# Compact ball screw linear stage with built-in drive

**Who and why**
- Small machine builders buy single axes from dealers for light automation. They want a ball screw stage that arrives with its motor and closed-loop control in one unit.
- Dealers stock one version and change motors themselves, with hex keys, without disturbing the screw.

**What it must do**
- Travel: 100 mm between hard stops.
- Payload: 20 kg lying flat or 8 kg upright, at 1 m/s², with its centre up to 50 mm above the load face.
- Thrust: 150 N at 80 mm/s, acting at the load face.
- Lost motion on reversal: 0.1 mm at most.
- A missed position is noticed and reported.
- A jam at the load face or against a stop, at the drive's own full thrust, does no damage.

**Limits**
- 310 x 80 x 80 mm overall, plugs included; 1.8 kg.
- 24 V DC, 36 W.
- Indoors, 5 to 40 °C, light dust, cycling through an eight-hour shift.

**What it fits**
- A flat machine bed and the user's tooling, both with M4 screws.
- NEMA 17 motors: four M3 on a 31 mm square, 22 mm pilot, 5 mm shaft.
- The NEMA 23 hole square, 47.14 mm, for a later adapter flange.
- An optional clip-on dust cover, sold separately.
- Controllers that speak step and direction, RS485 or CANopen.

**Volume and price**
- 2,000 a year.
- A mid-priced product: cost matters, but a dealer's repair visit costs more than a better part.

---

**What the loads ask of the screw**

Upright, the load and about 0.33 kg of carriage need 8.33 x (9.81 + 1) = 90 N. Lying flat, 20 kg needs only about 20 N plus friction. The 150 N working thrust therefore sizes the drive.

I choose a 12 mm rolled screw with 4 mm lead. At 90% efficiency 150 N takes 150 x 0.004 / (2π x 0.9) = 0.11 N m, and 80 mm/s is 1,200 rpm. A 42 mm hybrid stepper with a 22 mm stack holds 0.45 N m, which gives 635 N at stall. That is the jam load for everything else.

The lead is a compromise with the 24 V supply. The motor makes about 0.45 / 2.1 = 0.21 N m per ampere of peak current, so at 1,200 rpm (126 rad/s) it generates 27 V. That is already above the supply, and the controller must lead the current to keep torque. A 2 mm lead would double this to 54 V. An 8 mm lead would ease it, but doubles the torque and so takes four times the copper heat for the same thrust.

**Keeping the motor inside 80 mm**

A motor folded back beside the base would shorten the stage, but 45 mm of base plus 42 mm of motor is 87 mm wide. The motor goes in line instead. The length adds up to 8 (end plate) + 208 (base) + 8 (motor plate) + 37.5 (motor) + 21 (driver) = 282.5 mm.

Of the base, 160 mm is carriage and travel. The rest holds the bearing block and most of the coupling.

**Guiding the load over the screw**

Two 8 mm round shafts are the cheap guide. Supported only at their ends over 160 mm, they would sag 100 x 160³ / (48 x 200,000 x 201) = 0.2 mm at mid-travel with 100 N on each. A 12 mm profile rail, screwed down every 25 mm, has no such span. Its long block is rated at 3.7 kN and, by estimate, 36 N m.

A jam at the load face acts 19 mm above the screw: 635 x 0.019 = 12 N m. The upright load, 69 mm above the screw, gives 86 x 0.069 = 6 N m.

The carriage is one 6063 extrusion, 60 mm long. Its centre block runs between the base's 1.5 mm walls, and its two wings reach over them to six M4 threads, 61.5 mm above the bed. The nut sits in a 22.4 mm bore around its 22 mm body, so it can be set 0.2 mm each way to the screw.

**Taking thrust into the base**

One double-row angular contact bearing, 8 x 22 x 11 mm, takes thrust both ways. A pair of single bearings would need matching or shimming. A steel retainer clamps its outer ring, and a lock nut clamps the inner. The free end has a 686 bearing with 0.5 mm to slide, so heat cannot strain the screw.

The bearing block is 6061. Its foot runs 28 mm back under the coupling, held by two M5 from below and a 5 mm dowel. Stall thrust tips it with 635 x 28.5 = 18,100 N mm. Over the two shoulders, 16 mm wide together, that is 18,100 / (16 x 28² / 6) = 8.7 MPa. The screws press with about 8,000 / (16 x 28) = 18 MPa, so the foot stays down.

The block's tongue and the rail share one milled groove, which keeps screw and rail parallel.

**Two shafts that never quite line up**

Pilot and tongue play (0.02 mm each), dowel holes and block bore (0.05 each) and the smaller fits (0.05 together) can put motor and screw 0.19 mm out of line. A rigid sleeve would bend the 5 mm shaft. With the motor's bearings 27 mm apart and the coupling 19 mm in front of them, that takes 3 x 200,000 x 30.7 / (19² x 46) = 1,100 N/mm, or some 210 N at 0.19 mm if the screw's end does not give.

I use an Oldham coupling, which allows 0.25 mm. A 7075 sleeve clamps the screw, a 7075 hub clamps the motor, and an acetal disc slides between them. Gaps of 0.25 mm at both faces of the disc keep screw thrust off the motor. At stall each half tenon carries about 54 N on 4.2 x 1.65 mm, or 8 MPa.

**Driver behind the motor**

The driver board stands across the motor's axis. An angle sensor on it faces a magnet on the rear shaft end, so lost steps are seen and the alarm output reports them. A moulded PBT plate separates the board's housing from the motor and carries the board. The power stage gives its heat to a pedestal in the lid through a soft pad.

Power enters by a two-pole plug, and signals, RS485 and CAN by a sixteen-pole plug. No cable runs to the carriage. The motor's phases reach the board through a four-pin header.

**Making 2,000 a year**

- Base, carriage and bearing block are cut from extruded profiles and then milled.
- The two end plates are milled from 6061, with their bores and dowel holes cut in one set-up.
- The bells, housing and lid are thin boxes with bosses. They are die-cast in A380 with draft, and the bells' bearing seats are turned afterwards.
- Coupling pieces are turned, then milled.
- Rail, screw set, bearings, stator and rotor, plugs and fasteners are bought.

**Order of assembly, and changing a motor**

After the base's dowels and square nuts come the rail and guide block, then the carriage, whose guide screws the nut will cover. The screw with its bearing block slides in from the motor end. The nut is tightened with the carriage at the bearing block, and the end plate follows.

The motor is built with its driver, hub and plate as one unit. Two M4 and two dowels hold it. The sleeve is clamped to the screw last, from above. To change it, the dealer removes those two screws and draws the unit off. The sleeve stays on the screw.

**Check against the brief**

- Travel: met, 100 mm between stops. The controller uses 98, as there are no buffers.
- Size: met, 282.5 x 69 x 70 mm of the 310 x 80 x 80 allowed.
- Mass: met by estimate, 1.6 kg of 1.8; to be weighed.
- Payload: met for the guide (6 of its estimated 36 N m) and, at low speed, for thrust (90 of 635 N); near 80 mm/s the thrust hangs on the next point. Missed for holding an upright load: the model has no brake, so the load sinks when power goes or the motor is drawn off. Before release, a power-off brake must go on the screw itself. It has to hold at least 82 x 0.004 / 2π = 0.052 N m. Its place, its release and its lead to the driver have to be worked out within the 27.5 mm, 0.2 kg and 10 W, less iron losses, that are left.
- 150 N at 80 mm/s: to be tested, because of the 27 V. The current's lead has to be worked out first, from the winding's inductance; if torque still falls short, the winding must change.
- Power: 13 W to the screw, 10 W in the windings at full current and 3 W in the electronics make 26 W before iron losses; to be tested.
- Lost motion: to be tested. The disc's play gives 2 x 0.06 / 6.25 rad, or 0.012 mm; nut and bearing add theirs, for which 0.088 mm is left. The screw set's order must name the nut's axial play.
- Missed position: sensor and alarm output are there; to be tested. The sensor knows one turn only, so the stage homes after each power-up.
- Jam at full thrust: met on the centre line, with 635 N on a bearing good for 2.6 kN and a screw good for 4 kN, and 12 N m on the guide. At a wing, 635 x 0.031 = 20 N m of yaw joins the 12 N m, close to the guide's estimated 36 N m; to be tested, once its maker has given the true moment ratings. Against the end plate, the worst stop, each M4 sees about 1.4 kN of its 3.75 kN preload. A full-speed crash, estimated at 2 kN, would open that joint and lift an edge of the block's foot; inspect after one. This stays open: buffers at the stops, or stronger joints at plate and foot, are still to be designed.
- Shift duty, warmth and dust: to be tested. Nut and guide have wipers and seals. At a lasting full current the case would reach an estimated 77 °C in a 25 °C room, too hot to touch. The controller therefore cuts the current by a thermistor on the driver board, to keep the case below the 65 °C or so at which metal burns at a brief touch. It goes no lower than 0.5 A, which gives 0.45 x 0.5 / 1.5 = 0.15 N m and still carries an upright load, which takes 0.06 N m. Test the thermistor against the case, and the working load at 40 °C.
- M4 fixings: met, by two slots with square nuts below and six threads on the carriage. The motor plate stands 8.5 mm above the load face, so tooling may overhang the carriage by at most 48 mm that way.
- NEMA 17: met for shafts up to 24 mm long, the usual length; the screw's end lies 25 mm from the motor face, so longer shafts must be cut. With base and coupling sleeve 5 mm shorter, only 19 mm would go in.
- NEMA 23: hole square met; such a motor also needs its own coupling.
- Dust cover: seats provided; to be tested with the cover.
- Control signals: circuits provided; to be tested.
- Motor change with hex keys: met for shafts up to 24 mm long, but for a 1 mm gauge that sets the hub on the new motor; it must be supplied with the stage.
- Cost: not costed.

design.py (build123d, millimetres) builds the pieces and their assembly, and ends with product, the parts list, where each made piece names the folder of its shop programs. Part 1 of 2:

FILE: design.py
"""Ball screw linear stage, 45 mm base, 100 mm between its stops, with an integrated closed-loop NEMA 17 stepper."""
import functools
import math

from build123d import *


# x across, toward the plugs; y along the screw, toward the motor; the base begins at y = 0.
AXIS = 42.5  # the screw's axis above the floor
PITCH = {2: 0.4, 2.5: 0.45, 3: 0.5, 4: 0.7, 5: 0.8}  # metric coarse threads
CLEAR = {2: 2.4, 2.5: 2.9, 3: 3.4, 4: 4.5, 5: 5.5}  # clearance holes
SINK = {2: (4.2, 2.2), 3: (6.2, 3.5), 4: (7.6, 4.3), 5: (9.5, 5.5)}  # counterbores for socket screws: across, deep
LEAD_IN = 0.3  # chamfer at the mouth of seats and bores
EDGE = 0.4  # corner radius of the extrusions
BREAK = 0.3  # chamfer round the milled faces

# Base
BASE_L, BASE_W = 208, 45  # leaves 25 between the screw's end and the motor's face, for the usual 24 mm shaft
FLANK_TOP, FLANK_STEP = 12, 1  # the flank steps in below the side slot
LEDGE_Z = 23.5
WALL_OUT, WALL_T, WALL_TOP = 18, 1.5, 44
TROUGH_W = 31
FLOOR_Z, FLOOR_W = 14, 29  # milled floor
SEAT_Z, SEAT_W = 13, 12  # milled groove for the rail and the bearing block's tongue
FLANK_ROOM = 0.2  # rail and guide block lie against their +x flank; the other flank stands back so far
RELIEF_R = 5  # where that relief runs out, ahead of the bearing block's tongue
STOCK = 0.3  # left on extruded faces that are milled
SLOT_MOUTH, SLOT_W, SLOT_D = 4.4, 7.4, 2.6  # slots for DIN 562 M4 square nuts
SIDE_SLOT_Z, SIDE_LIP = 17.5, 1.3
FOOT_SLOT_X, FOOT_LIP, FOOT_SLOT_TOP = 10, 1.5, 6
NUT_SQUARE, NUT_THICK = 7, 2.2
FOOT_NUT_Y = (40, 140)
END_SCREW_X, END_SCREW_Z, END_THREAD = 17, 10, 10
DOWEL_X, DOWEL_Z, DOWEL_D, DOWEL_L, DOWEL_IN, DOWEL_HOLE = 18, 4, 3, 8, 5, 4  # they put both plates in line with the screw
DOWEL_PRESS, DOWEL_SLIP = 0.02, 0.01  # a dowel's holes are reamed so much smaller in the base, and larger in its mate

# End plate and motor plate
PLATE_T, PLATE_R = 8, 2.5
PLATE_FOOT = 0.3  # the plates stay off the user's mounting face
END_W, END_H, END_LIP = 50, 61, 2
END_STEP_Z = 35.5
MOTOR_PLATE_W, MOTOR_PLATE_H = 55, 70
NEMA17, PILOT_D, PILOT_H = 31, 22, 2  # NEMA 17 face
SPARE_SQUARE = 47.14  # four spare M4 on the NEMA 23 hole square; a motor of that size needs an adapter flange and another coupling

# Seat of the optional dust cover, on the end plate and the bearing block
EAR_X, EAR_TOP, EAR_BOTTOM = 23.7, 49.7, 45.2
NOTCH_X, BEAD_X, COVER_TOP = 19.8, 21, 58.5
INSIDE_R = 2.2

# Bearing block and bearings (bore, inner ring, outside, width)
BLOCK_Y, BLOCK_T = 160, 10
B308, B686 = (8, 12.5, 22, 11), (6, 8.2, 13, 5)  # the double-row 30/8 takes the thrust both ways
B625 = (5, 8.5, 16, 5)
RING_PRESS, JOURNAL_PRESS, RING_SLIP = 0.012, 0.008, 0.01  # M7 seats; m5 journals; G7 seats and g6 journals
FIXED_LIP, FIXED_LIP_D, FIXED_MOUTH = 1.5, 20, 21.6  # the retainer clamps the outer ring against this lip
FIXED_END, SEAL_SHARE = FIXED_LIP + B308[3], 0.85
BOSS_L, BOSS_TOP = FIXED_END - 0.15, 55.5  # the outer ring stands proud of the boss
BLOCK_WAIST, BLOCK_FOOT, FOOT_L, FOOT_TOP, FOOT_R = 32, 28, 28, 22.5, 2  # the foot runs back under the coupling
TONGUE_W, TONGUE_H = SEAT_W - 0.04, 0.8
BLOCK_SCREW_END, BLOCK_THREAD = 5, 11  # two M5 in line, between the base's foot slots
BLOCK_DOWEL_D, BLOCK_DOWEL_L, BLOCK_DOWEL_Z, BLOCK_DOWEL_HOLE = 5, 14, 5.5, 7.3  # it takes the thrust into the base
RETAINER_W, RETAINER_H, RETAINER_T, RETAINER_R, RETAINER_HOLE = 31, 23.6, 3, 3, 19.4
RETAINER_X, RETAINER_Z, RETAINER_THREAD = 11, 8, 6.5  # its screws stand close to the outer ring
FREE_SINK, FREE_LIP, FREE_LIP_D, FREE_MOUTH = 1.6, 1.1, 12, 13.4  # the free bearing lies behind a lip, with 0.5 to float

# Guide: miniature profile rail, size 12, long block
RAIL_L, RAIL_W, RAIL_H, RAIL_WAIST, RAIL_PITCH, RAIL_HOLES, RAIL_SINK = 156, 12, 8, 10, 25, 6, 4.5
RAIL_THREAD = 7.5
GUIDE_H, GUIDE_GAP, GUIDE_W, GUIDE_L, GUIDE_THREAD = 13, 3, 27, 32.4, 3.5
GUIDE_CAP, GUIDE_SEAL, CAP_SCREW_X, CAP_SCREW_Z, CAP_THREAD = 5.5, 1, 9.7, 7, 4
GUIDE_SQUARE = 20
RAIL_Y = BLOCK_Y / 2
RELIEF_END = RAIL_Y + RAIL_L / 2 + 0.5

# Carriage
CARRIAGE_Y, CARRIAGE_L, CARRIAGE_W = 75.5, 60, 69
WING_T, WING_TOP, WING_BOTTOM = 7.5, 61.5, 34.5
WING_PITCH, WING_THREAD = 25, 8
CHANNEL_W, CHANNEL_FLOOR = 3, 39.5
CROWN_W, CROWN_TOP, CROWN_LOW = 28, 57.5, 49
WALL_GAP = 1  # to the base's walls
LEG_IN = WALL_OUT + 1.5
CARRIAGE_FOOT = SEAT_Z + GUIDE_H
DATUM_X, DATUM_H = GUIDE_W / 2, 2  # the +x flank of a milled channel in the foot squares the carriage to the guide block's ground side
WELL_D, WELL_MOUTH, WELL_FLOOR = 6.5, 7.1, CARRIAGE_FOOT + 3  # holes down to the guide block's screws
FLANGE_POCKET, POCKET_W, POCKET_TOP, POCKET_R = 14, 33, AXIS + 12.5, 4.5
CORE_D = 21.2  # the extruded bore, which stays at the front
NUT_SEAT_D, NUT_SEAT_L = 22.4, 33  # the nut can be set 0.2 each way, in line with the fixed bearing

# Ball screw 12 x 4 and its nut
SCREW_D, LEAD = 12, 4
BALL_D, BALL_CIRCLE, TRACK_R = 2.381, 12.3, 1.25
FIXED_Y = BLOCK_Y + FIXED_LIP  # the screw's shoulder
THREAD_L = FIXED_Y - 0.5
LOCK_D, LOCK_FACE_D, LOCK_T, LOCK_PITCH = 16, 12, 5.3, 0.75  # self-locking bearing nut M8
JOURNAL_L, LOCK_THREAD_L = B308[3] + LOCK_T + 1, LOCK_T + 2
DRIVE_D, DRIVE_END = 6, 29.5
HUB_PLAY, CUP_PLAY = 0.01, 0.02  # taken off the shaft ends that go into the coupling and the magnet's cup
NUT_D, NUT_L, NUT_BORE = 22, 40, 12.9
FLANGE_D, FLANGE_W, FLANGE_H, FLANGE_T = 35, 30, 24, 8  # cut down and tapped to order: the stock 40 x 30 flange would not pass the walls
NUT_CIRCLE, NUT_ANGLE = 29, 37
NUT_HOLES = [(sx * NUT_CIRCLE / 2 * math.cos(math.radians(NUT_ANGLE)), sz * NUT_CIRCLE / 2 * math.sin(math.radians(NUT_ANGLE))) for sx in (-1, 1) for sz in (-1, 1)]
NUT_Y = CARRIAGE_Y + CARRIAGE_L - FLANGE_POCKET  # the flange's seat
WIPER_D, WIPER_T = 17, 2.5
DEFLECTOR_D = 7.5
CIRCUITS = [(4 / 3 * k + 1.5) * LEAD for k in range(3)]  # a third of a turn apart

# Coupling: an Oldham, whose disc and motor hub lie under the skirt of the screw's clamp sleeve
COUPLING_D, COUPLING_L, COUPLING_CHAMFER = 20, 30, 0.5
COUPLING_Y = FIXED_Y + JOURNAL_L + 0.2
COUPLING_TURN = 35
SLIT, GRIP_L = 0.6, 12.5  # the slit half across lies just past the screw's end
CLAMP_HINGE = 4  # the long slit runs on past the bore and leaves a hinge
CLAMP_X, CLAMP_END, CLAMP_SEAT, CLAMP_SINK_D = -6.5, 6, 2.6, 5.3
SKIRT_BORE, SKIRT_L = 18, 8.5
DISC_D, DISC_T, DISC_HOLE, DISC_GAP = 17, 3, 6, 0.25  # the gap at each face keeps thrust off the motor
WAY_W, WAY_L = 4.5, 17.6  # the slots in sleeve and hub, at right angles, in which the disc slides
TENON_W, TENON_L, TENON_H = WAY_W - 0.06, 12.5, 2.5  # motor and screw may be 0.25 out of line
MOTOR_HUB_L, MOTOR_HUB_TURN = 9, COUPLING_TURN - 90
HUB_CLAMP_X, HUB_CLAMP_END, HUB_CLAMP_SEAT = -5, 3.8, 2.4
DISC_Y = COUPLING_Y + COUPLING_L - SKIRT_L + DISC_GAP + DISC_T / 2
MOTOR_HUB_Y = DISC_Y + DISC_T / 2 + DISC_GAP

# Motor
MOTOR_Y = BASE_L + PLATE_T
FRAME, BELL_CORNER, STACK_CORNER = 42, 53.5, 50
FRONT_T, STACK_L, REAR_T, BELL_LIP = 8, 22, 7.5, 1
STACK_Y = MOTOR_Y + FRONT_T
REAR_Y = STACK_Y + STACK_L
LIP_END_D = 51  # the bells' corners ramp down to the stack
DRAFT_OUT, DRAFT_IN = 1.3, 3
COIL_ROOM_D, COIL_ROOM_H, HUB_D, HUB_END = 36.4, 6, 20, 0.5
WAVE_H, WAVE_PRESS = 0.9, 0.3  # a wave washer's room, and how far it reaches into the bell; the rotor floats between two, so no thrust reaches it
BELL_SEAT = B625[3] + WAVE_H
BELL_HOLE, FACE_RECESS_D, FACE_RECESS = 10, 32, 0.5
PILOT_GROOVE, PILOT_PIN_X, PILOT_PIN_D, PILOT_PIN_L = (16, 20), 6.5, 1.3, 1.5  # ring and two pin holes in the pilot's face
FIT = 0.04  # play of the motor's pilot and of the bells on the stack
ROTOR_D, AIR_GAP, ROTOR_TEETH, ROTOR_MAGNET_T, ROTOR_HUB = 22, 0.1, 50, 2, 8
POLES, POLE_W, SHOE_R, YOKE_R = 8, 3.5, 12.5, 18
COIL_IN, COIL_OUT, COIL_BUILD, FORMER_T, FORMER_H = 12.9, 16.9, 2.5, 0.4, 4
SHAFT_D, SHAFT_OUT, SHAFT_L, SHAFT_FLAT, SHAFT_FLAT_L, SHAFT_CHAMFER = 5, 18, 63, 0.5, 15, 0.4
SHAFT_SEAT = (9.5, 42.5)  # for the bearings, from the rear end
ROTOR_BORE, ROTOR_PRESS = 5.5, 0.02  # the rotor's H6 bore passes clear over the bearing's seat and is pressed on two h5 lands
SHAFT_LANDS, LAND_L, LAND_LEAD = (20, 32), 3, 1  # one under each of the rotor's cups
PRESS = 0.02  # of spring contacts
MAGNET_D, MAGNET_T, MAGNET_PLAY = 6, 2.5, 0.05
CUP_D, CUP_L, CUP_BORE_L, CUP_VENT = 8.5, 8, 4.5, 3
CUP_Y = MOTOR_Y - SHAFT_OUT + SHAFT_L - CUP_BORE_L
COIL_BOARD_OUT, COIL_BOARD_IN, COIL_BOARD_T = 34.8, 22, 0.8
FORMER_PEG_D, FORMER_PEG_HOLE = 0.9, 1  # two pegs on the former's ring locate the coil board
FORMER_PEGS = [(0, s * (COIL_IN - 0.55)) for s in (-1, 1)]
# Neighbouring poles belong to different phases. Each winding runs through every second pole, each coil against the last
WINDINGS = [(135, 225, 315, 405), (0, 90, 180, 270)]  # phase A and phase B, from start to finish
LEAD_POLES = [pole for winding in WINDINGS for pole in (winding[0], winding[-1])]  # A+, A-, B+, B-
LEAD_SIDES = (-1, 1, -1, -1)  # the flank of its coil at which each lead rises
LEAD_ANGLES = [(pole + side * 180 / POLES + 180) % 360 - 180 for pole, side in zip(LEAD_POLES, LEAD_SIDES)]
LEAD_R, LEAD_HOLE, WIRE_D = 15, 0.8, 0.4
LINK_R, LINK_H = (14, 15.8), 4.6  # the wire from coil to coil lies over the front end turns
HEADER_X, HEADER_PITCH, HEADER_BAR, PIN_HOLE = -14.5, 2.54, 2.5, 1
HEADER_PINS = [(HEADER_X, (1.5 - k) * HEADER_PITCH) for k in range(4)]
HEADER_SLOT = (3.4, 11.2)
PIN_SIDE, PIN_IN, SOCKET_H, SOCKET_SLOT, SOCKET_DEEP, SOCKET_TAIL = 0.64, 6, 8.5, 0.9, 6.5, 3  # 2.54 mm pin header and socket

# Driver; places are (x, height above the axis)
BARRIER_Y, BARRIER_T = REAR_Y + REAR_T, 1
HOUSING_L, LID_L = 13.5, 6.5
CASE_WALL = 1.5
SEAM_Y = BARRIER_Y + BARRIER_T + HOUSING_L
CASE_SCREWS = [(9.5, 17.8), (9.5, -17.8), (-17.8, 9.5), (-17.8, -9.5)]
HOUSING_LEAN, LID_LEAN = 0.6, 0.35  # draft of the insides, a side
CASE_BOSS_R, LID_BOSS_R, LID_BOSS_H = 2.2, 3.2, 2
LAMP_X, LAMP_W, LAMP_L = -9.3, 8.8, 3.3
PORT_LOW, PORT_HIGH, PORT_L = -14.6, 16.5, 12.2
WINDOW_DRAFT, WINDOW_R = 3, 0.8  # the die's halves shut along the flanks of both notches
BOARD_T, BOARD_GAP = 1.6, 0.5
BOARD_Y = SEAM_Y - 0.7  # its face toward the motor
SCREW_POSTS, PEG_POSTS = [(3.5, 15), (-14.5, -15)], [(3.5, -15), (-14.5, 15)]
POST_D, POST_PILOT, PEG_POST_D, PEG_D, PEG_HOLE, BOARD_HOLE = 4.4, 1.7, 2.6, 1.6, 1.7, 2.4
POST_PILOT_L, RIB_T, RIB_H = 6, 1, 6
RIB_BLEND, ROOT_R = 0.8, 0.5  # ribs into posts, and both into the plate
POST_H = BOARD_Y - BARRIER_Y - BARRIER_T
BRIDGE = (-8.5, 0)  # the power stage
PAD_W, PAD_L, PAD_T, PAD_GAP = 8, 14, 1.5, 1.2  # squeezed by a fifth
SIGNAL_Z, SIGNAL_L, SIGNAL_W, SIGNAL_POLES = 5.3, 20.6, 10.8, 8
SIGNAL_OUT = 31
SIGNAL_BACK, SIGNAL_PIN_X = 12.5, 14.3
SIGNAL_PINS = [(SIGNAL_PIN_X + row * HEADER_PITCH, SIGNAL_Z + (3.5 - k) * HEADER_PITCH) for k in range(SIGNAL_POLES) for row in (0, 1)]
POWER_Z, POWER_OUT, POWER_L = -8.3, 28.5, 5.2
POWER_FACE, POWER_PIN_X, POWER_HOLE = 19.2, 11.2, 1.2
POWER_PINS = [(POWER_PIN_X, POWER_Z + s * HEADER_PITCH / 2) for s in (1, -1)]
LABEL_W, LABEL_L, LABEL_T, LABEL_R, LABEL_Y = 32, 12.5, 0.1, 1.5, 254.3

LOW = (Align.CENTER, Align.CENTER, Align.MIN)
HIGH = (Align.CENTER, Align.CENTER, Align.MAX)


# Helpers

def mirrored(half):
    """The corners (x, y, radius) of an outline, from those of its right half."""
    return half + [(-x, y, r) for x, y, r in reversed(half)]


def outline(corners):
    """A sketch through corners (x, y, radius)."""
    with BuildSketch() as sketch:
        Polygon(*[(x, y) for x, y, _ in corners], align=None)
        for radius in {r for _, _, r in corners if r}:
            fillet([sketch.vertices().sort_by_distance((x, y, 0))[0] for x, y, r in corners if r == radius], radius)
    return sketch.sketch


def turned(corners):
    """A solid of revolution about z, from corners (r, z) or (r, z, radius)."""
    return revolve(Plane.XZ * outline([(*c, 0)[:3] for c in corners]), Axis.Z, mode=Mode.PRIVATE)


def square(side):
    return [(sx * side / 2, sy * side / 2) for sx in (-1, 1) for sy in (-1, 1)]


def front(y=0):
    """A face that looks toward the free end; its sketch is (x, z)."""
    return Plane.XZ.offset(-y)


def rear(y=0):
    """A face that looks toward the motor; its sketch is (-x, z)."""
    return Plane((0, y, 0), x_dir=(-1, 0, 0), z_dir=(0, 1, 0))


def drilled(d, thread):
    """Depth of the tap drill under a blind thread."""
    return thread + 3 * PITCH[d]


def tapped(d, thread):
    """A blind tapped hole, down from z = 0."""
    core = (d - PITCH[d]) / 2
    return turned([(0, 0), (0, -drilled(d, thread)), (core, -drilled(d, thread)), (core, -thread), (d / 2, -thread), (d / 2, 0)])


def seat(d, depth):
    """A bore with its lead-in, down from z = 0."""
    return turned([(0, 0), (0, -depth), (d / 2, -depth), (d / 2, -LEAD_IN), (d / 2 + LEAD_IN, 0)])


def end_edges(part):
    """The rims of a part's front and rear faces."""
    faces = part.faces().filter_by(Plane.XZ).sort_by(Axis.Y)
    return faces[0].outer_wire().edges() + faces[-1].outer_wire().edges()


def sunk(d, through):
    """A clearance hole with its counterbore, down from z = 0."""
    across, deep = SINK[d]
    return turned([(0, 0), (0, -through), (CLEAR[d] / 2, -through), (CLEAR[d] / 2, -deep), (across / 2, -deep), (across / 2, 0)])


END_SCREWS = [(s * END_SCREW_X, END_SCREW_Z) for s in (-1, 1)]
DOWELS = [(s * DOWEL_X, DOWEL_Z) for s in (-1, 1)]
RAIL_SCREWS = [RAIL_Y + (k - (RAIL_HOLES - 1) / 2) * RAIL_PITCH for k in range(RAIL_HOLES)]
BLOCK_SCREWS = [BLOCK_SCREW_END, FOOT_L - BLOCK_SCREW_END]
RETAINER_SCREWS = [(sx * RETAINER_X, sz * RETAINER_Z) for sx in (-1, 1) for sz in (-1, 1)]
WING_HOLES = [(s * (CARRIAGE_W - WING_T) / 2, CARRIAGE_L / 2 + k * WING_PITCH) for s in (-1, 1) for k in (-1, 0, 1)]
WELLS = [(x, CARRIAGE_L / 2 + y) for x, y in square(GUIDE_SQUARE)]


# Frame

def base_section():
    """The base as extruded."""
    foot, side, flank = FOOT_SLOT_X, SIDE_SLOT_Z, BASE_W / 2 - FLANK_STEP
    mouth, wide, lip, wall_in = SLOT_MOUTH / 2, SLOT_W / 2, flank - SIDE_LIP, WALL_OUT - WALL_T
    foot_slot = [(mouth, 0), (mouth, FOOT_LIP), (wide, FOOT_LIP), (wide, FOOT_LIP + SLOT_D), (wide - FOOT_SLOT_TOP + FOOT_LIP + SLOT_D, FOOT_SLOT_TOP)]
    side_slot = [(flank, mouth), (lip, mouth), (lip, wide), (lip - SLOT_D, wide)]
    half = [*[(foot - u, z) for u, z in foot_slot], *[(foot + u, z) for u, z in reversed(foot_slot)],
            (BASE_W / 2, 0), (BASE_W / 2, FLANK_TOP), (flank, FLANK_TOP + FLANK_STEP),
            *[(x, side - v) for x, v in side_slot], *[(x, side + v) for x, v in reversed(side_slot)],
            (flank, LEDGE_Z - 0.7), (flank - 0.7, LEDGE_Z), (WALL_OUT, LEDGE_Z), (WALL_OUT, WALL_TOP), (wall_in, WALL_TOP),
            (wall_in, LEDGE_Z), (TROUGH_W / 2, LEDGE_Z - 1), (TROUGH_W / 2, FLOOR_Z + STOCK),
            (RAIL_W / 2 - STOCK, FLOOR_Z + STOCK), (RAIL_W / 2 - STOCK, SEAT_Z + STOCK)]
    return outline(mirrored([(x, z, EDGE) for x, z in half]))


def make_base():
    with BuildPart() as base:
        extrude(front() * base_section(), amount=BASE_L, dir=(0, 1, 0))
        for width, z in ((FLOOR_W, FLOOR_Z), (SEAT_W, SEAT_Z)):
            with Locations((0, BASE_L / 2, z)):
                Box(width, BASE_L, 2, align=LOW, mode=Mode.SUBTRACT)
        with BuildSketch(Plane.XY.offset(SEAT_Z)):  # relief beside the rail
            relief_x = RELIEF_R - SEAT_W / 2 - FLANK_ROOM
            SlotCenterPoint((relief_x, 0), (relief_x, RELIEF_END), 2 * RELIEF_R)
        extrude(amount=FLOOR_Z - SEAT_Z, mode=Mode.SUBTRACT)
        with Locations(*[(0, y, SEAT_Z) for y in RAIL_SCREWS]):
            add(tapped(3, RAIL_THREAD), mode=Mode.SUBTRACT)
        with Locations(*[Location((0, BLOCK_Y + y, 0), (180, 0, 0)) for y in BLOCK_SCREWS]):
            add(sunk(5, SEAT_Z), mode=Mode.SUBTRACT)
        with Locations(Location((0, BLOCK_Y + FOOT_L / 2, 0), (180, 0, 0))):  # for the block's dowel
            CounterBoreHole((BLOCK_DOWEL_D - DOWEL_PRESS) / 2, CLEAR[5] / 2, BLOCK_DOWEL_Z, SEAT_Z)
        with Locations(front(), rear(BASE_L)):
            with Locations(*END_SCREWS):
                add(tapped(4, END_THREAD), mode=Mode.SUBTRACT)
            with Locations(*DOWELS):
                add(seat(DOWEL_D - DOWEL_PRESS, DOWEL_IN), mode=Mode.SUBTRACT)
    return base.part


def cover_seat():
    """Ear, notch and bead, on which the optional dust cover clips."""
    return [(EAR_X, EAR_TOP, 0.8), (NOTCH_X, EAR_TOP + 1.8, INSIDE_R), (NOTCH_X, COVER_TOP - 4, INSIDE_R), (BEAD_X, COVER_TOP - 2.4, 1), (BEAD_X, COVER_TOP, 1.2)]


def plate_outline(width, height):
    return outline(mirrored([(width / 2, PLATE_FOOT, PLATE_R), (width / 2, height, PLATE_R)]))


def end_plate_body():
    step = END_W / 2 - EAR_X
    return outline(mirrored([(END_W / 2, PLATE_FOOT, PLATE_R), (END_W / 2, END_STEP_Z, 1), (EAR_X, END_STEP_Z + step, INSIDE_R), *cover_seat()]))


def make_end_plate():
    with BuildPart() as plate:
        extrude(front() * plate_outline(END_W, END_H), amount=END_LIP, dir=(0, 1, 0))
        extrude(front(END_LIP) * end_plate_body(), amount=PLATE_T - END_LIP, dir=(0, 1, 0))
        chamfer(end_edges(plate.part), BREAK)
        with Locations(front()):
            with Locations((0, AXIS)):
                CounterSinkHole(FREE_LIP_D / 2, FREE_MOUTH / 2, PLATE_T, 90)
            with Locations(*END_SCREWS):
                add(sunk(4, PLATE_T), mode=Mode.SUBTRACT)
        with Locations(rear(PLATE_T)):
            with Locations((0, AXIS)):
                add(seat(B686[2] + RING_SLIP, PLATE_T - FREE_LIP), mode=Mode.SUBTRACT)
            with Locations(*DOWELS):
                add(seat(DOWEL_D + DOWEL_SLIP, DOWEL_HOLE), mode=Mode.SUBTRACT)
    return plate.part


def make_motor_plate():
    with BuildPart() as plate:
        extrude(front() * plate_outline(MOTOR_PLATE_W, MOTOR_PLATE_H), amount=PLATE_T, dir=(0, 1, 0))
        chamfer(end_edges(plate.part), BREAK)
        with Locations(rear(PLATE_T)):
            with Locations((0, AXIS)):
                add(seat(PILOT_D, PLATE_T), mode=Mode.SUBTRACT)
            with Locations(*END_SCREWS):
                add(sunk(4, PLATE_T), mode=Mode.SUBTRACT)
        with Locations(front()):
            with Locations((0, AXIS)):
                with Locations(*square(NEMA17)):
                    add(sunk(3, PLATE_T), mode=Mode.SUBTRACT)
                with Locations(*square(SPARE_SQUARE)):
                    Hole(4 / 2)
            with Locations(*DOWELS):
                add(seat(DOWEL_D + DOWEL_SLIP, DOWEL_HOLE), mode=Mode.SUBTRACT)
    return plate.part


def block_outline(stock=0):
    """The extruded profile; stock lies under its tongue."""
    foot, waist, bottom = BLOCK_FOOT / 2, BLOCK_WAIST / 2, FLOOR_Z - TONGUE_H - stock
    return outline(mirrored([(foot, bottom, EDGE if stock else 0), (foot, LEDGE_Z, INSIDE_R), (waist, LEDGE_Z + waist - foot, 1),
                             (waist, EAR_BOTTOM, INSIDE_R), (EAR_X, EAR_BOTTOM, 0.8), *cover_seat()]))


def block_step():
    """What is milled off the profile behind the boss, down to the foot; its sketch is (y, z)."""
    return outline([(BOSS_L, FOOT_TOP, FOOT_R), (FOOT_L, FOOT_TOP, 0), (FOOT_L, COVER_TOP, 0), (BOSS_L, COVER_TOP, 0)])


def make_bearing_block():
    with BuildPart() as block:
        extrude(front() * block_outline(), amount=FOOT_L, dir=(0, 1, 0))
        chamfer(block.faces().sort_by(Axis.Y)[0].edges(), BREAK)
        extrude(Plane.YZ * block_step(), amount=EAR_X, both=True, mode=Mode.SUBTRACT)
        with BuildSketch(front(BLOCK_T)):  # ears and top are thinner than the boss
            with Locations((0, AXIS)):
                Rectangle(2 * EAR_X, COVER_TOP - AXIS, align=(Align.CENTER, Align.MIN))
                Rectangle(BLOCK_WAIST, BOSS_TOP - AXIS, align=(Align.CENTER, Align.MIN), mode=Mode.SUBTRACT)
        extrude(amount=BLOCK_T - BOSS_L, mode=Mode.SUBTRACT)
        with Locations(*[(s * (TONGUE_W + BLOCK_FOOT) / 2, FOOT_L / 2, FLOOR_Z) for s in (-1, 1)]):  # leaves the tongue
            Box(BLOCK_FOOT, FOOT_L, TONGUE_H, align=HIGH, mode=Mode.SUBTRACT)
        with Locations(front()), Locations((0, AXIS)):
            CounterSinkHole(FIXED_LIP_D / 2, FIXED_MOUTH / 2, BOSS_L, 90)
        with Locations(rear(BOSS_L)), Locations((0, AXIS)):
            add(seat(B308[2] - RING_PRESS, BOSS_L - FIXED_LIP), mode=Mode.SUBTRACT)
            with Locations(*RETAINER_SCREWS):
                add(tapped(2.5, RETAINER_THREAD), mode=Mode.SUBTRACT)
        with Locations(Plane((0, 0, FLOOR_Z - TONGUE_H), x_dir=(0, 1, 0), z_dir=(0, 0, -1))):
            with Locations(*[(y, 0) for y in BLOCK_SCREWS]):
                add(tapped(5, BLOCK_THREAD), mode=Mode.SUBTRACT)
            with Locations((FOOT_L / 2, 0)):
                add(seat(BLOCK_DOWEL_D + DOWEL_SLIP, BLOCK_DOWEL_HOLE), mode=Mode.SUBTRACT)
    return block.part


def make_bearing_retainer():
    """It bears on the fixed bearing's outer ring only."""
    with BuildPart() as retainer:
        with BuildSketch():
            RectangleRounded(RETAINER_W, RETAINER_H, RETAINER_R)
        extrude(amount=RETAINER_T)
        Hole(RETAINER_HOLE / 2)
        with Locations(*RETAINER_SCREWS):
            Hole(CLEAR[2.5] / 2)
    return retainer.part


def make_square_nut():
    with BuildPart() as nut:
        Box(NUT_SQUARE, NUT_SQUARE, NUT_THICK, align=LOW)
        chamfer(nut.edges().filter_by(Axis.Z), 0.5)
        Hole(4 / 2)
    return nut.part


# Guide

def rail_section(play=0):
    w, n, h = RAIL_W / 2 + play, RAIL_WAIST / 2 + play, RAIL_H
    return outline(mirrored([(x, z, 0) for x, z in [(w, 0), (w, h * 0.45), (n, h * 0.58), (n, h * 0.68), (w, h * 0.8), (w, h * 0.95 + play), (w - h * 0.05, h + play)]]))


def make_rail():
    with BuildPart() as rail:
        extrude(front() * rail_section(), amount=RAIL_L / 2, both=True)
        with Locations(*[(0, y - RAIL_Y, RAIL_H) for y in RAIL_SCREWS]):
            CounterBoreHole(3.5 / 2, 6 / 2, RAIL_SINK)
    return rail.part


CAP_SCREWS = [(s * CAP_SCREW_X, CAP_SCREW_Z) for s in (-1, 1)]


def guide_slice(length, less, play, hole=CLEAR[2]):
    with BuildPart() as body:
        with Locations((0, 0, GUIDE_GAP)):
            Box(GUIDE_W - 2 * less, length, GUIDE_H - GUIDE_GAP - less, align=LOW)
        chamfer(body.edges().filter_by(Axis.Y).group_by(Axis.Z)[-1], 0.3)
        extrude(front() * rail_section(play), amount=length, both=True, mode=Mode.SUBTRACT)
        with Locations(front(-length / 2), rear(length / 2)), Locations(*CAP_SCREWS):
            Hole(hole / 2, CAP_THREAD)
    return body.part


def make_guide_block():
    with BuildPart() as block:
        add(guide_slice(GUIDE_L, 0, 0.05, hole=2))
        with Locations(*[(x, y, GUIDE_H) for x, y in square(GUIDE_SQUARE)]):
            Hole(3 / 2, GUIDE_THREAD)
    return block.part


def make_guide_cap():
    return guide_slice(GUIDE_CAP, 0.4, 0.15)


def make_guide_seal():
    return guide_slice(GUIDE_SEAL, 0.7, -0.1)  # its lip presses on the rail


# Carriage

def carriage_section(stock=0):
    """One profile of centre block, legs and wings; stock lies in its foot's channel and on the wings' tops."""
    web, out = WALL_OUT - WALL_T - WALL_GAP, CARRIAGE_W / 2
    wing, slot_top = out - WING_T, WALL_TOP + WALL_GAP
    cheek = wing - CHANNEL_W
    low = CARRIAGE_FOOT - DATUM_H

    def flank(x):
        if stock:
            return [(x - stock, CARRIAGE_FOOT - stock, EDGE), (x - stock, low, EDGE)]
        return [(x, CARRIAGE_FOOT, 0), (x, low + EDGE, 0), (x + EDGE, low, 0)]

    half = [(web, low), (web, slot_top), (LEG_IN, slot_top), (LEG_IN, WING_BOTTOM), (out, WING_BOTTOM), (out, WING_TOP + stock),
            (wing, WING_TOP + stock), (wing, CHANNEL_FLOOR), (cheek, CHANNEL_FLOOR), (cheek, CROWN_LOW), (CROWN_W / 2, CROWN_TOP)]
    relieved = [(-x, z, r) for x, z, r in reversed(flank(DATUM_X + FLANK_ROOM))]
    return outline(flank(DATUM_X) + mirrored([(x, z, EDGE) for x, z in half]) + relieved)


def flange_pocket():
    return outline(mirrored([(POCKET_W / 2, CARRIAGE_FOOT - POCKET_R, 0), (POCKET_W / 2, POCKET_TOP, POCKET_R)]))


def make_carriage():
    with BuildPart() as carriage:
        extrude(front() * carriage_section(), amount=CARRIAGE_L, dir=(0, 1, 0))
        chamfer(end_edges(carriage.part), BREAK)
        extrude(front(CARRIAGE_L) * flange_pocket(), amount=FLANGE_POCKET, dir=(0, -1, 0), mode=Mode.SUBTRACT)
        with Locations(rear(CARRIAGE_L - FLANGE_POCKET)), Locations((0, AXIS)):
            Hole(CORE_D / 2)
            add(seat(NUT_SEAT_D, NUT_SEAT_L), mode=Mode.SUBTRACT)
        with Locations(front()), Locations(*[(x, AXIS + z) for x, z in NUT_HOLES]):
            add(sunk(3, CARRIAGE_L - FLANGE_POCKET), mode=Mode.SUBTRACT)
        with Locations(*[(x, y, CROWN_TOP) for x, y in WELLS]):
            CounterBoreHole(CLEAR[3] / 2, WELL_D / 2, CROWN_TOP - WELL_FLOOR)
            CounterSinkHole(WELL_D / 2, WELL_MOUTH / 2, 1, 90)
        with Locations(*[(x, y, WING_TOP) for x, y in WING_HOLES]):
            add(tapped(4, WING_THREAD), mode=Mode.SUBTRACT)
    return carriage.part


# Ball screw set; round pieces lie along z, which points to the free end

@functools.cache
def track_turn():
    """One turn of the balls' right-handed track, from z = 0 on the x axis."""
    with BuildSketch(Plane.XZ) as groove:
        with Locations((BALL_CIRCLE / 2, 0)):
            Circle(TRACK_R)
    return sweep(groove.sketch, Helix(LEAD, LEAD, BALL_CIRCLE / 2, mode=Mode.PRIVATE), is_frenet=True, mode=Mode.PRIVATE)


def make_ball_screw():
    free = FIXED_Y + PLATE_T - FREE_SINK
    m, j, k, d = B308[0] / 2, (B308[0] - RING_SLIP) / 2, (B686[0] + JOURNAL_PRESS) / 2, (DRIVE_D - HUB_PLAY) / 2
    with BuildPart() as screw:
        add(turned([(0, 0), (SCREW_D / 2 - 0.4, 0), (SCREW_D / 2, 0.4), (SCREW_D / 2, THREAD_L - 0.4), (SCREW_D / 2 - 0.4, THREAD_L), (0, THREAD_L)]), rotation=(0, 0, 90))
        with Locations(*[(0, 0, n * LEAD) for n in range(-1, math.ceil(THREAD_L / LEAD) + 1)]):
            add(track_turn(), mode=Mode.SUBTRACT)
        add(turned([(0, 0), (0, -DRIVE_END), (d - 0.4, -DRIVE_END), (d, 0.4 - DRIVE_END), (d, -JOURNAL_L), (m - 0.4, -JOURNAL_L), (m, 0.4 - JOURNAL_L),
                    (m, LOCK_THREAD_L - JOURNAL_L), (j, LOCK_THREAD_L - JOURNAL_L), (j, 0)]))
        add(turned([(0, THREAD_L), (4, THREAD_L), (4, free - B686[3]), (k, free - B686[3]), (k, free - 0.3), (k - 0.3, free),
                    (1.3, free), (0.6, free - 1.2), (0.6, free - 2.5), (0, free - 2.5)]))  # free journal, with its centre hole
    return screw.part


def on_track(angle, z, radius=BALL_CIRCLE / 2):
    return Vector(radius * math.cos(math.radians(angle)), radius * math.sin(math.radians(angle)), z)


def return_path():
    """The balls' way over the crest, through a deflector on the x axis."""
    lifted = (SCREW_D + BALL_D) / 2 + 0.1
    at = lambda a: on_track(a, a / 360 * LEAD - math.copysign(LEAD / 2, a))
    return [at(-57), at(-35), on_track(-11, 0.75, lifted), on_track(11, -0.75, lifted), at(35), at(57)]


def circuit_place(z):
    return Location((0, 0, z), (0, 0, (z / LEAD + 0.5) * 360 % 360))


def make_ball_nut():
    with BuildPart() as nut:
        with BuildSketch():
            Circle(FLANGE_D / 2)
            Rectangle(FLANGE_W, FLANGE_H, mode=Mode.INTERSECT)
            with Locations(*NUT_HOLES):
                Circle(3 / 2, mode=Mode.SUBTRACT)
        extrude(amount=-FLANGE_T)
        Cylinder(NUT_D / 2, NUT_L - FLANGE_T, align=LOW)
        chamfer(nut.edges().group_by(Axis.Z)[-1], 0.8)
        Cylinder(NUT_BORE / 2, 2 * NUT_L, rotation=(0, 0, 90), mode=Mode.SUBTRACT)
        with Locations(*[(0, 0, n * LEAD) for n in range(-1, 7)]):
            add(track_turn(), mode=Mode.SUBTRACT)
        with Locations((0, 0, -FLANGE_T), (0, 0, NUT_L - FLANGE_T)):
            Cylinder(WIPER_D / 2, 2 * WIPER_T, mode=Mode.SUBTRACT)
        with Locations(*[circuit_place(z) * Rot(0, 90, 0) for z in CIRCUITS]):
            Cylinder(DEFLECTOR_D / 2, NUT_D, align=LOW, mode=Mode.SUBTRACT)
    return nut.part


def make_ball_circuit():
    with BuildPart() as balls:
        with Locations(*[on_track(a, (a / 360 - 0.5) * LEAD) for a in (35 + k * 290 / 12 for k in range(13))], *return_path()[2:4]):
            Sphere(BALL_D / 2)
    return balls.part


def make_deflector():
    with BuildPart() as plug:
        Cylinder(DEFLECTOR_D / 2, NUT_D / 2, align=LOW, rotation=(0, 90, 0))
        Cylinder(NUT_D / 2 - 0.2, NUT_D, rotation=(0, 0, 180), mode=Mode.INTERSECT)
        Cylinder(NUT_BORE / 2, NUT_D, rotation=(0, 0, 180), mode=Mode.SUBTRACT)
        way = Edge.make_spline(return_path())
        with BuildSketch(Plane(way @ 0, z_dir=way % 0)):
            Circle(TRACK_R + 0.1)
        sweep(path=way, mode=Mode.SUBTRACT)
    return plug.part


def ring(outer, inner, height):
    with BuildPart() as body:
        Cylinder(outer / 2, height, align=LOW)
        Hole(inner / 2)
    return body.part


def make_wiper():
    return ring(WIPER_D, SCREW_D + 0.2, WIPER_T)


def inner_ring(size):
    return ring(size[1], size[0], size[3])


def outer_ring(size, shield=0.9):
    """With the balls' room and the shields, which lie 0.3 deep and span that share of it."""
    _, inner, outer, width = size
    with BuildPart() as body:
        add(ring(outer, inner + 0.1, width))
        with Locations((0, 0, 0), (0, 0, width)):
            Cylinder(outer * shield / 2, 0.6, mode=Mode.SUBTRACT)
    return body.part


def make_bearing_seal():
    return ring(B308[2] * SEAL_SHARE + 0.2, B308[1] + 0.1, 0.2)  # its rim is squeezed into the outer ring


def make_lock_nut():
    """Its face bears on the inner ring only; a friction ring in its back grips the thread."""
    bore, face, rim = B308[0] / 2, LOCK_FACE_D / 2, LOCK_D / 2
    with BuildPart() as nut:
        add(turned([(bore, 0), (face, 0), (rim, 1.2), (rim, LOCK_T - 1), (face + 0.4, LOCK_T - 1), (face, LOCK_T), (bore, LOCK_T)]))
        with PolarLocations(rim, 4):  # slots for the socket
            Box(3, 3, LOCK_T, align=LOW, mode=Mode.SUBTRACT)
    return nut.part


SLEEVE_SCREW = Location((CLAMP_X, CLAMP_SEAT, COUPLING_L - CLAMP_END), (-90, 0, 0))
HUB_SCREW = Location((HUB_CLAMP_X, HUB_CLAMP_SEAT, HUB_CLAMP_END), (-90, 0, 0))


def clamp_cuts(screw, d, length):
    """A clamp's counterbore, which is open to the side, its clearance hole and thread, and its long slit."""
    with BuildPart() as cuts:
        with Locations(screw):
            Cylinder(CLAMP_SINK_D / 2, d / 2, align=LOW)
            Box(d / 2, CLAMP_SINK_D, d / 2, align=(Align.MAX, Align.CENTER, Align.MIN))
            Cylinder(CLEAR[2.5] / 2, screw.position.Y, align=HIGH)
            Cylinder(2.5 / 2, d, align=HIGH)
        with Locations((d / 2 - CLAMP_HINGE, 0, 0)):
            Box(d, SLIT, length, align=(Align.MAX, Align.CENTER, Align.MIN))
    return cuts.part


def make_coupling():
    """A clamp sleeve: slit along one side, and half across so that the screw's end grips by itself. The slot for the disc lies under its skirt."""
    r, c, skirt, drive = COUPLING_D / 2, COUPLING_CHAMFER, SKIRT_BORE / 2, DRIVE_D / 2
    with BuildPart() as coupling:
        add(turned([(skirt + LEAD_IN, 0), (r - BREAK, 0), (r, BREAK), (r, COUPLING_L - c), (r - c, COUPLING_L), (drive + LEAD_IN, COUPLING_L),
                    (drive, COUPLING_L - LEAD_IN), (drive, SKIRT_L), (skirt, SKIRT_L), (skirt, LEAD_IN)]))
        with BuildSketch(Plane.XY.offset(SKIRT_L)):
            SlotOverall(WAY_L, WAY_W, rotation=90)
        extrude(amount=TENON_H, mode=Mode.SUBTRACT)
        add(clamp_cuts(SLEEVE_SCREW, COUPLING_D, COUPLING_L), mode=Mode.SUBTRACT)
        with Locations((0, 0, COUPLING_L - GRIP_L)):
            Box(2 * COUPLING_D, r, SLIT, align=(Align.CENTER, Align.MIN, Align.CENTER), mode=Mode.SUBTRACT)
    return coupling.part


def make_coupling_disc():
    """A tenon on each face, at right angles; the motor's shaft passes clear through it."""
    with BuildPart() as disc:
        Cylinder(DISC_D / 2, DISC_T)
        with Locations((0, 0, DISC_T / 2)):
            Box(TENON_W, TENON_L, TENON_H, align=LOW)
        with Locations((0, 0, -DISC_T / 2)):
            Box(TENON_L, TENON_W, TENON_H, align=HIGH)
        levels = disc.edges().group_by(Axis.Z)
        chamfer(levels[0] + levels[-1], LEAD_IN)
        Hole(DISC_HOLE / 2)
    return disc.part


def make_coupling_hub():
    """It clamps the motor's shaft, and has the slot for the disc across its face."""
    r, c, bore = DISC_D / 2, COUPLING_CHAMFER, SHAFT_D / 2
    way = [(WAY_W / 2, MOTOR_HUB_L - TENON_H, 0), (WAY_W / 2, MOTOR_HUB_L - LEAD_IN, 0), (WAY_W / 2 + LEAD_IN, MOTOR_HUB_L, 0)]
    with BuildPart() as hub:
        add(turned([(bore + LEAD_IN, 0), (r - c, 0), (r, c), (r, MOTOR_HUB_L - c), (r - c, MOTOR_HUB_L), (bore, MOTOR_HUB_L), (bore, LEAD_IN)]))
        extrude(front() * outline(mirrored(way)), amount=r, both=True, mode=Mode.SUBTRACT)
        add(clamp_cuts(HUB_SCREW, DISC_D, MOTOR_HUB_L), mode=Mode.SUBTRACT)
    return hub.part


# Motor

def frame_outline(corner, side=FRAME):
    with BuildSketch() as sketch:
        Rectangle(side, side)
        Circle(corner / 2, mode=Mode.INTERSECT)
    return sketch.sketch


def coil_room():
    lean = COIL_ROOM_H * math.tan(math.radians(DRAFT_IN))
    out, hub = COIL_ROOM_D / 2, HUB_D / 2
    return turned([(0, 0), (out, 0), (out - lean, COIL_ROOM_H, 0.8), (hub + lean, COIL_ROOM_H, 0.8), (hub, HUB_END), (0, HUB_END)])

def bell_lips():
    with BuildPart() as lips:
        extrude(frame_outline(BELL_CORNER), amount=-BELL_LIP, taper=DRAFT_IN)
        Cone(LIP_END_D / 2, BELL_CORNER / 2, BELL_LIP, align=HIGH, mode=Mode.INTERSECT)
    return lips.part


def bell(thickness):
    """What both bells share. The stack lies on z = 0 and is centred by four lips at its corners."""
    with BuildPart() as body:
        extrude(frame_outline(BELL_CORNER), amount=thickness, taper=DRAFT_OUT)
        add(bell_lips())
        Cylinder((STACK_CORNER + FIT) / 2, BELL_LIP, align=HIGH, mode=Mode.SUBTRACT)
        add(coil_room(), mode=Mode.SUBTRACT)
        with Locations(Location((0, 0, HUB_END), (180, 0, 0))):
            add(seat(B625[2] + RING_SLIP, BELL_SEAT - HUB_END), mode=Mode.SUBTRACT)
    return body.part


def cast_groove(inner, outer, face, stock):
    floor, slope = face - FACE_RECESS, 0.6 * (FACE_RECESS + stock)
    return turned([(inner - slope, face + stock), (inner, floor, 0.6), (outer, floor, 0.6), (outer + slope, face + stock)])


def face_recesses(stock=0):
    """The cast rings round the pilot and in its face."""
    return [cast_groove(PILOT_D / 2 + 1.3, FACE_RECESS_D / 2 - 0.3, FRONT_T, stock),
            cast_groove(PILOT_GROOVE[0] / 2 + 0.3, PILOT_GROOVE[1] / 2 - 0.3, FRONT_T + PILOT_H, stock)]


PILOT_PINS = [(s * PILOT_PIN_X, 0) for s in (-1, 1)]


def make_front_bell():
    pilot, top = (PILOT_D - FIT) / 2, FRONT_T + PILOT_H
    with BuildPart() as body:
        add(bell(FRONT_T))
        add(turned([(0, FRONT_T), (pilot, FRONT_T), (pilot, top - LEAD_IN), (pilot - LEAD_IN, top), (0, top)]))
        add(face_recesses(), mode=Mode.SUBTRACT)
        with Locations(*[(x, y, top) for x, y in PILOT_PINS]):
            Hole(PILOT_PIN_D / 2, PILOT_PIN_L)
        Hole(BELL_HOLE / 2)
        with Locations(*square(NEMA17)):
            Hole(3 / 2)
    return body.part


def header_slot(depth):
    """Way for the pin header, drafted, down from z = 0."""
    with BuildPart() as slot:
        with BuildSketch():
            with Locations((HEADER_X, 0)):
                RectangleRounded(HEADER_SLOT[0] + 0.3, HEADER_SLOT[1] + 0.3, 1)
        extrude(amount=-depth, taper=2 * DRAFT_IN)
    return slot.part


def make_rear_bell():
    with BuildPart() as body:
        add(bell(REAR_T))
        Hole(BELL_HOLE / 2)
        with Locations((0, 0, REAR_T)):
            add(header_slot(REAR_T - COIL_ROOM_H), mode=Mode.SUBTRACT)
            with Locations(*square(NEMA17)):
                add(sunk(3, REAR_T), mode=Mode.SUBTRACT)
        with Locations(*CASE_SCREWS):
            Hole(2 / 2)
    return body.part


def make_stator():
    bore = ROTOR_D / 2 + AIR_GAP
    with BuildPart() as stator:
        with BuildSketch():
            add(frame_outline(STACK_CORNER))
            Circle(YOKE_R, mode=Mode.SUBTRACT)
            Circle(SHOE_R)
            with PolarLocations((SHOE_R + YOKE_R) / 2, POLES):
                Rectangle(YOKE_R - SHOE_R + 1, POLE_W)
            Circle(bore, mode=Mode.SUBTRACT)
            with PolarLocations(SHOE_R - 0.5, POLES, 180 / POLES):  # slots between the shoes
                Rectangle(3, 1.1, mode=Mode.SUBTRACT)
            for k in range(-2, 3):  # six teeth on each shoe
                with PolarLocations(bore, POLES, k * 360 / ROTOR_TEETH):
                    Rectangle(1, 0.8, mode=Mode.SUBTRACT)
            with Locations(*square(NEMA17)):
                Circle(CLEAR[3] / 2, mode=Mode.SUBTRACT)
        extrude(amount=STACK_L)
    return stator.part


def make_coil():
    window = (POLE_W + 0.1, STACK_L + 2 * FORMER_T)
    with BuildPart() as coil:
        with BuildSketch(Plane.YZ.offset(COIL_IN)):
            RectangleRounded(window[0] + 2 * COIL_BUILD, window[1] + 2 * COIL_BUILD, COIL_BUILD)
            Rectangle(*window, mode=Mode.SUBTRACT)
        extrude(amount=COIL_OUT - COIL_IN)
    return coil.part


def make_coil_former():
    with BuildPart() as former:
        add(ring(2 * COIL_IN - 0.2, 2 * COIL_IN - 2, FORMER_H))
        with PolarLocations(COIL_IN - 0.5, POLES):
            Box(COIL_OUT - COIL_IN + 1, POLE_W, FORMER_T, align=(Align.MIN, Align.CENTER, Align.MIN))
        with PolarLocations(COIL_OUT, POLES):
            Box(0.7, POLE_W, FORMER_H, align=(Align.MIN, Align.CENTER, Align.MIN))
        with Locations(*[(x, y, FORMER_H) for x, y in FORMER_PEGS]):
            Cone(FORMER_PEG_D / 2 - 0.02, FORMER_PEG_D / 2 - 0.06, COIL_BOARD_T + 0.3, align=LOW)
    return former.part


ROTOR_CUP = (STACK_L - 1 - ROTOR_MAGNET_T) / 2


def make_rotor():
    """Two toothed cups, half a tooth apart, on a sleeve that reaches from bearing to bearing."""
    with BuildPart() as rotor:
        for k in (0, 1):
            with BuildSketch(Plane.XY.offset(0.5 + k * (ROTOR_CUP + ROTOR_MAGNET_T))):
                Circle(ROTOR_D / 2)
                with PolarLocations(ROTOR_D / 2, ROTOR_TEETH, k * 180 / ROTOR_TEETH):
                    Rectangle(1.2, 0.8, mode=Mode.SUBTRACT)
            extrude(amount=ROTOR_CUP)
        Cylinder(ROTOR_HUB / 2, STACK_L, align=LOW)
        Hole(ROTOR_BORE / 2)
    return rotor.part


def make_rotor_magnet():
    return ring(ROTOR_D - 3, ROTOR_HUB, ROTOR_MAGNET_T)


def shaft_profile():
    """The ground outline (r, z), from the magnet's end over both bearing seats and the rotor's lands to the coupling's end."""
    cup, hub, journal, land = (SHAFT_D - CUP_PLAY) / 2, (SHAFT_D - HUB_PLAY) / 2, (SHAFT_D + JOURNAL_PRESS) / 2, (ROTOR_BORE + ROTOR_PRESS) / 2
    swell = [(journal, -LAND_L / 2 - LAND_LEAD), (land, -LAND_L / 2), (land, LAND_L / 2), (journal, LAND_L / 2 + LAND_LEAD)]
    return [(cup, 0), (cup, SHAFT_SEAT[0]), (journal, SHAFT_SEAT[0]), *[(r, middle + z) for middle in SHAFT_LANDS for r, z in swell],
            (journal, SHAFT_SEAT[1]), (hub, SHAFT_SEAT[1]), (hub, SHAFT_L)]


def make_motor_shaft():
    with BuildPart() as shaft:
        add(turned([(0, 0), *shaft_profile(), (0, SHAFT_L)]))
        rims = shaft.edges().filter_by(GeomType.CIRCLE).sort_by(Axis.Z)
        chamfer([rims[0], rims[-1]], SHAFT_CHAMFER)
        with Locations((SHAFT_D / 2 - SHAFT_FLAT, 0, SHAFT_L)):
            Box(SHAFT_D, SHAFT_D, SHAFT_FLAT_L, align=(Align.MIN, Align.CENTER, Align.MAX), mode=Mode.SUBTRACT)
    return shaft.part


def make_wave_washer():
    rise = (WAVE_H + WAVE_PRESS - 0.2) / 2
    wave = lambda r: Edge.make_spline([on_track(a, rise + rise * math.cos(math.radians(3 * a)), r) for a in range(0, 360, 10)], periodic=True)
    with BuildPart() as washer:
        extrude(Face.make_surface_from_curves(wave(12.8 / 2), wave(15.6 / 2)), amount=0.2, dir=(0, 0, 1))
    return washer.part


def make_magnet_cup():
    with BuildPart() as cup:
        Cylinder(CUP_D / 2, CUP_L, align=LOW)
        Hole(CUP_VENT / 2)
        with Locations((0, 0, CUP_L)):
            add(seat(SHAFT_D, CUP_BORE_L), mode=Mode.SUBTRACT)
        with Locations(Rot(180, 0, 0)):
            add(seat(MAGNET_D + MAGNET_PLAY, MAGNET_T), mode=Mode.SUBTRACT)
    return cup.part


def make_magnet():
    with BuildPart() as magnet:
        Cylinder(MAGNET_D / 2, MAGNET_T, align=LOW)
        chamfer(magnet.edges().filter_by(GeomType.CIRCLE), 0.15)
    return magnet.part


LEAD_PADS = [tuple(on_track(a, 0, LEAD_R))[:2] for a in LEAD_ANGLES]


def make_coil_board():
    with BuildPart() as board:
        add(ring(COIL_BOARD_OUT, COIL_BOARD_IN, COIL_BOARD_T))
        for places, d in ((HEADER_PINS, PIN_HOLE), (LEAD_PADS, LEAD_HOLE), (FORMER_PEGS, FORMER_PEG_HOLE)):
            with Locations(*places):
                Hole(d / 2)
    return board.part


HEADER_SPAN = BOARD_Y - REAR_Y - FORMER_H - COIL_BOARD_T  # between the two boards


def make_header_pin():
    with BuildPart() as pin:
        with Locations((0, 0, SOCKET_H - PIN_IN)):
            Box(PIN_SIDE, PIN_SIDE, HEADER_SPAN - SOCKET_H + PIN_IN + COIL_BOARD_T + 0.6, align=LOW)
        chamfer(pin.edges().group_by(Axis.Z)[0], 0.15)
    return pin.part


def make_header_bar():
    with BuildPart() as bar:
        Box(HEADER_BAR, 4 * HEADER_PITCH, HEADER_BAR, align=LOW)
        with Locations(*[(0, y, 0) for _, y in HEADER_PINS]):
            Box(PIN_SIDE, PIN_SIDE, HEADER_BAR, align=LOW, mode=Mode.SUBTRACT)
    return bar.part


def make_socket_contact():
    """A tail through the board and two leaves that grip a pin."""
    floor = SOCKET_H - SOCKET_DEEP
    with BuildPart() as fork, Locations((0, 0, floor)):
        Box(0.25, 0.6, floor + SOCKET_TAIL, align=HIGH)
        Box(0.25, SOCKET_SLOT, SOCKET_DEEP - 1.5, align=LOW)
        with Locations((0, 0, 0.3)):
            Box(0.25, PIN_SIDE - PRESS, SOCKET_DEEP, align=LOW, mode=Mode.SUBTRACT)
    return fork.part


def make_motor_socket():
    """On the driver board. Its funnels lead the pins in, and the board's pegs let it go on one way only."""
    contact = make_socket_contact()
    with BuildPart() as socket:
        Box(HEADER_BAR, 4 * HEADER_PITCH, SOCKET_H, align=LOW)
        for side, depth, taper in ((SOCKET_SLOT, SOCKET_DEEP, 0), (2 * SOCKET_SLOT, SOCKET_SLOT * 0.6, 45)):
            with BuildSketch(Plane.XY.offset(SOCKET_H)), Locations(*[(0, y) for _, y in HEADER_PINS]):
                Rectangle(side, side)
            extrude(amount=-depth, taper=taper, mode=Mode.SUBTRACT)
        with Locations(*[(0, y, 0) for _, y in HEADER_PINS]):
            add(contact, mode=Mode.SUBTRACT)
    return socket.part


# Driver

def outward(x, y):
    """A place in the case whose x axis points to the nearest wall."""
    return Location((x, y), round(math.degrees(math.atan2(y, x)) / 90) * 90)


def case_room(less=0):
    """The inside of housing and lid at their seam, round the four screw bosses."""
    with BuildSketch() as sketch:
        add(frame_outline(BELL_CORNER - 2 * (CASE_WALL + less), FRAME - 2 * (CASE_WALL + less)))
        with Locations(*[outward(x, y) for x, y in CASE_SCREWS]):
            Circle(CASE_BOSS_R + less, mode=Mode.SUBTRACT)
            Rectangle(4, 2 * (CASE_BOSS_R + less), align=(Align.MIN, Align.CENTER), mode=Mode.SUBTRACT)
        fillet([v for v in sketch.vertices() if min(math.dist((v.X, v.Y), p) for p in CASE_SCREWS) < 3.2 + less and max(abs(v.X), abs(v.Y)) > FRAME / 2 - CASE_WALL - less - 0.01], 1)
    return sketch.sketch


def case_hollow(depth, lean):
    return loft([case_room(), Pos(0, 0, depth) * case_room(lean)], ruled=True, mode=Mode.PRIVATE)


def window(low, high, depth):
    """A notch from low to high at the seam, drafted, with round corners; across is x, and y the depth."""
    lean = depth * math.tan(math.radians(WINDOW_DRAFT))
    return outline([(low, 0, 0), (high, 0, 0), (high - lean, depth, WINDOW_R), (low + lean, depth, WINDOW_R)])


def housing_openings():
    with BuildPart() as cut:
        extrude(Plane.YZ.offset(FRAME / 2 - 4) * window(PORT_LOW, PORT_HIGH, PORT_L), amount=8, dir=(1, 0, 0))
        extrude(front(FRAME / 2 - 3) * window(LAMP_X - LAMP_W / 2, LAMP_X + LAMP_W / 2, LAMP_L), amount=7, dir=(0, 1, 0))
    return cut.part


def housing_casting():
    with BuildPart() as housing:
        extrude(frame_outline(BELL_CORNER), amount=HOUSING_L, taper=DRAFT_OUT)
        add(case_hollow(HOUSING_L, HOUSING_LEAN), mode=Mode.SUBTRACT)
        add(housing_openings(), mode=Mode.SUBTRACT)
    return housing.part


def make_driver_housing():
    with BuildPart() as housing:
        add(housing_casting())
        with Locations(*CASE_SCREWS):
            Hole(CLEAR[2] / 2)
    return housing.part


def lid_sinks():
    with BuildPart() as sinks:
        with Locations(*[(x, y, LID_L) for x, y in CASE_SCREWS]):
            Cone(SINK[2][0] / 2, SINK[2][0] / 2 + 0.15, SINK[2][1], align=HIGH)
    return sinks.part


def lid_casting():
    floor, board = LID_L - CASE_WALL, BOARD_Y + BOARD_T - SEAM_Y
    with BuildPart() as lid:
        extrude(frame_outline(BELL_CORNER), amount=LID_L, taper=DRAFT_OUT)
        add(case_hollow(floor, LID_LEAN), mode=Mode.SUBTRACT)
        with BuildSketch(Plane.XY.offset(floor)):  # metal round the counterbores
            for x, y in CASE_SCREWS:
                with Locations(outward(x, y) * Pos(-0.3, 0)):
                    RectangleRounded(2 * LID_BOSS_R - 0.3, 2 * LID_BOSS_R + 0.3, 2)
        extrude(amount=-LID_BOSS_H, taper=2 * DRAFT_IN)
        with BuildSketch(Plane.XY.offset(floor)):  # pedestal that takes the power stage's heat
            with Locations(BRIDGE):
                RectangleRounded(PAD_W + 1, PAD_L + 1, 1.5)
        extrude(amount=board + PAD_GAP - floor, taper=10)
        fillet(lid.faces().filter_by(Plane.XY).filter_by_position(Axis.Z, floor - 0.01, floor + 0.01).edges(), 0.6)
        add(lid_sinks(), mode=Mode.SUBTRACT)
    return lid.part


def make_driver_lid():
    with BuildPart() as lid:
        add(lid_casting())
        with Locations(*CASE_SCREWS):
            Hole(CLEAR[2] / 2)
    return lid.part


HOUSING_PEGS = [tuple(on_track(a, 0, BELL_CORNER / 2 - CASE_WALL - HOUSING_LEAN - 0.9))[:2] for a in (45, 135, 225, 315)]


def make_heat_barrier():
    """A plate between bell and housing, from z = 0 back; its posts carry the driver board."""
    cone = lambda height, degrees=0.5: height * math.tan(math.radians(degrees))
    top = -BARRIER_T - POST_H
    with BuildPart() as barrier:
        extrude(frame_outline(BELL_CORNER - 0.8, FRAME - 0.8), amount=-BARRIER_T)
        for places, d in ((SCREW_POSTS, POST_D), (PEG_POSTS, PEG_POST_D)):
            with Locations(*[(x, y, top) for x, y in places]):
                Cone(d / 2, d / 2 + cone(POST_H, 0.7), POST_H, align=LOW)
        with BuildSketch(Plane.XY.offset(-BARRIER_T)):  # ribs from post to post take the push on the plugs
            for (x, y), (peg_x, _) in zip(SCREW_POSTS, reversed(PEG_POSTS)):
                with Locations(((x + peg_x) / 2, y)):
                    Rectangle(abs(x - peg_x), RIB_T)
        extrude(amount=-RIB_H, taper=0.5)
        fillet([e for e in barrier.edges() if abs(e.center().Z + BARRIER_T + RIB_H / 2) < 0.1], RIB_BLEND)
        floor = barrier.faces().filter_by(Plane.XY).sort_by(Axis.Z)[-2]
        fillet([e for wire in floor.inner_wires() for e in wire.edges()], ROOT_R)
        Cylinder((BELL_HOLE - 0.1) / 2, 1.2, align=LOW)  # spigot in the bell's centre hole
        chamfer(barrier.edges().group_by(Axis.Z)[-1], LEAD_IN)
        with Locations(*[(x, y, -BARRIER_T) for x, y in HOUSING_PEGS]):
            Cone(0.7, 0.8, 1.5, align=HIGH)
        with Locations(*[(x, y, top) for x, y in PEG_POSTS]):
            add(turned([(0, 0), (0, -BOARD_T - 0.4), (PEG_D / 2 - LEAD_IN, -BOARD_T - 0.4), (PEG_D / 2, -BOARD_T), (PEG_D / 2, 0)]))
        with Locations(*[(x, y, top) for x, y in SCREW_POSTS]):
            add(post_bore(), mode=Mode.SUBTRACT)
        Hole((BELL_HOLE - 2.5) / 2)
        with Locations(*CASE_SCREWS):
            Hole(CLEAR[2] / 2)
        with BuildSketch():
            with Locations((HEADER_X, 0)):
                RectangleRounded(*HEADER_SLOT, 0.6)
        extrude(amount=-BARRIER_T, mode=Mode.SUBTRACT)
    return barrier.part


def post_bore():
    """Pilot hole for the screw, and the core that meets it from the plate's side."""
    end = POST_H + BARRIER_T
    return turned([(0, 0), (POST_PILOT / 2 + LEAD_IN, 0), (POST_PILOT / 2 + 0.03, LEAD_IN), (POST_PILOT / 2 - 0.03, POST_PILOT_L), (1.1, POST_PILOT_L), (1.25, end), (0, end)])


def board_outline():
    return case_room(BOARD_GAP)
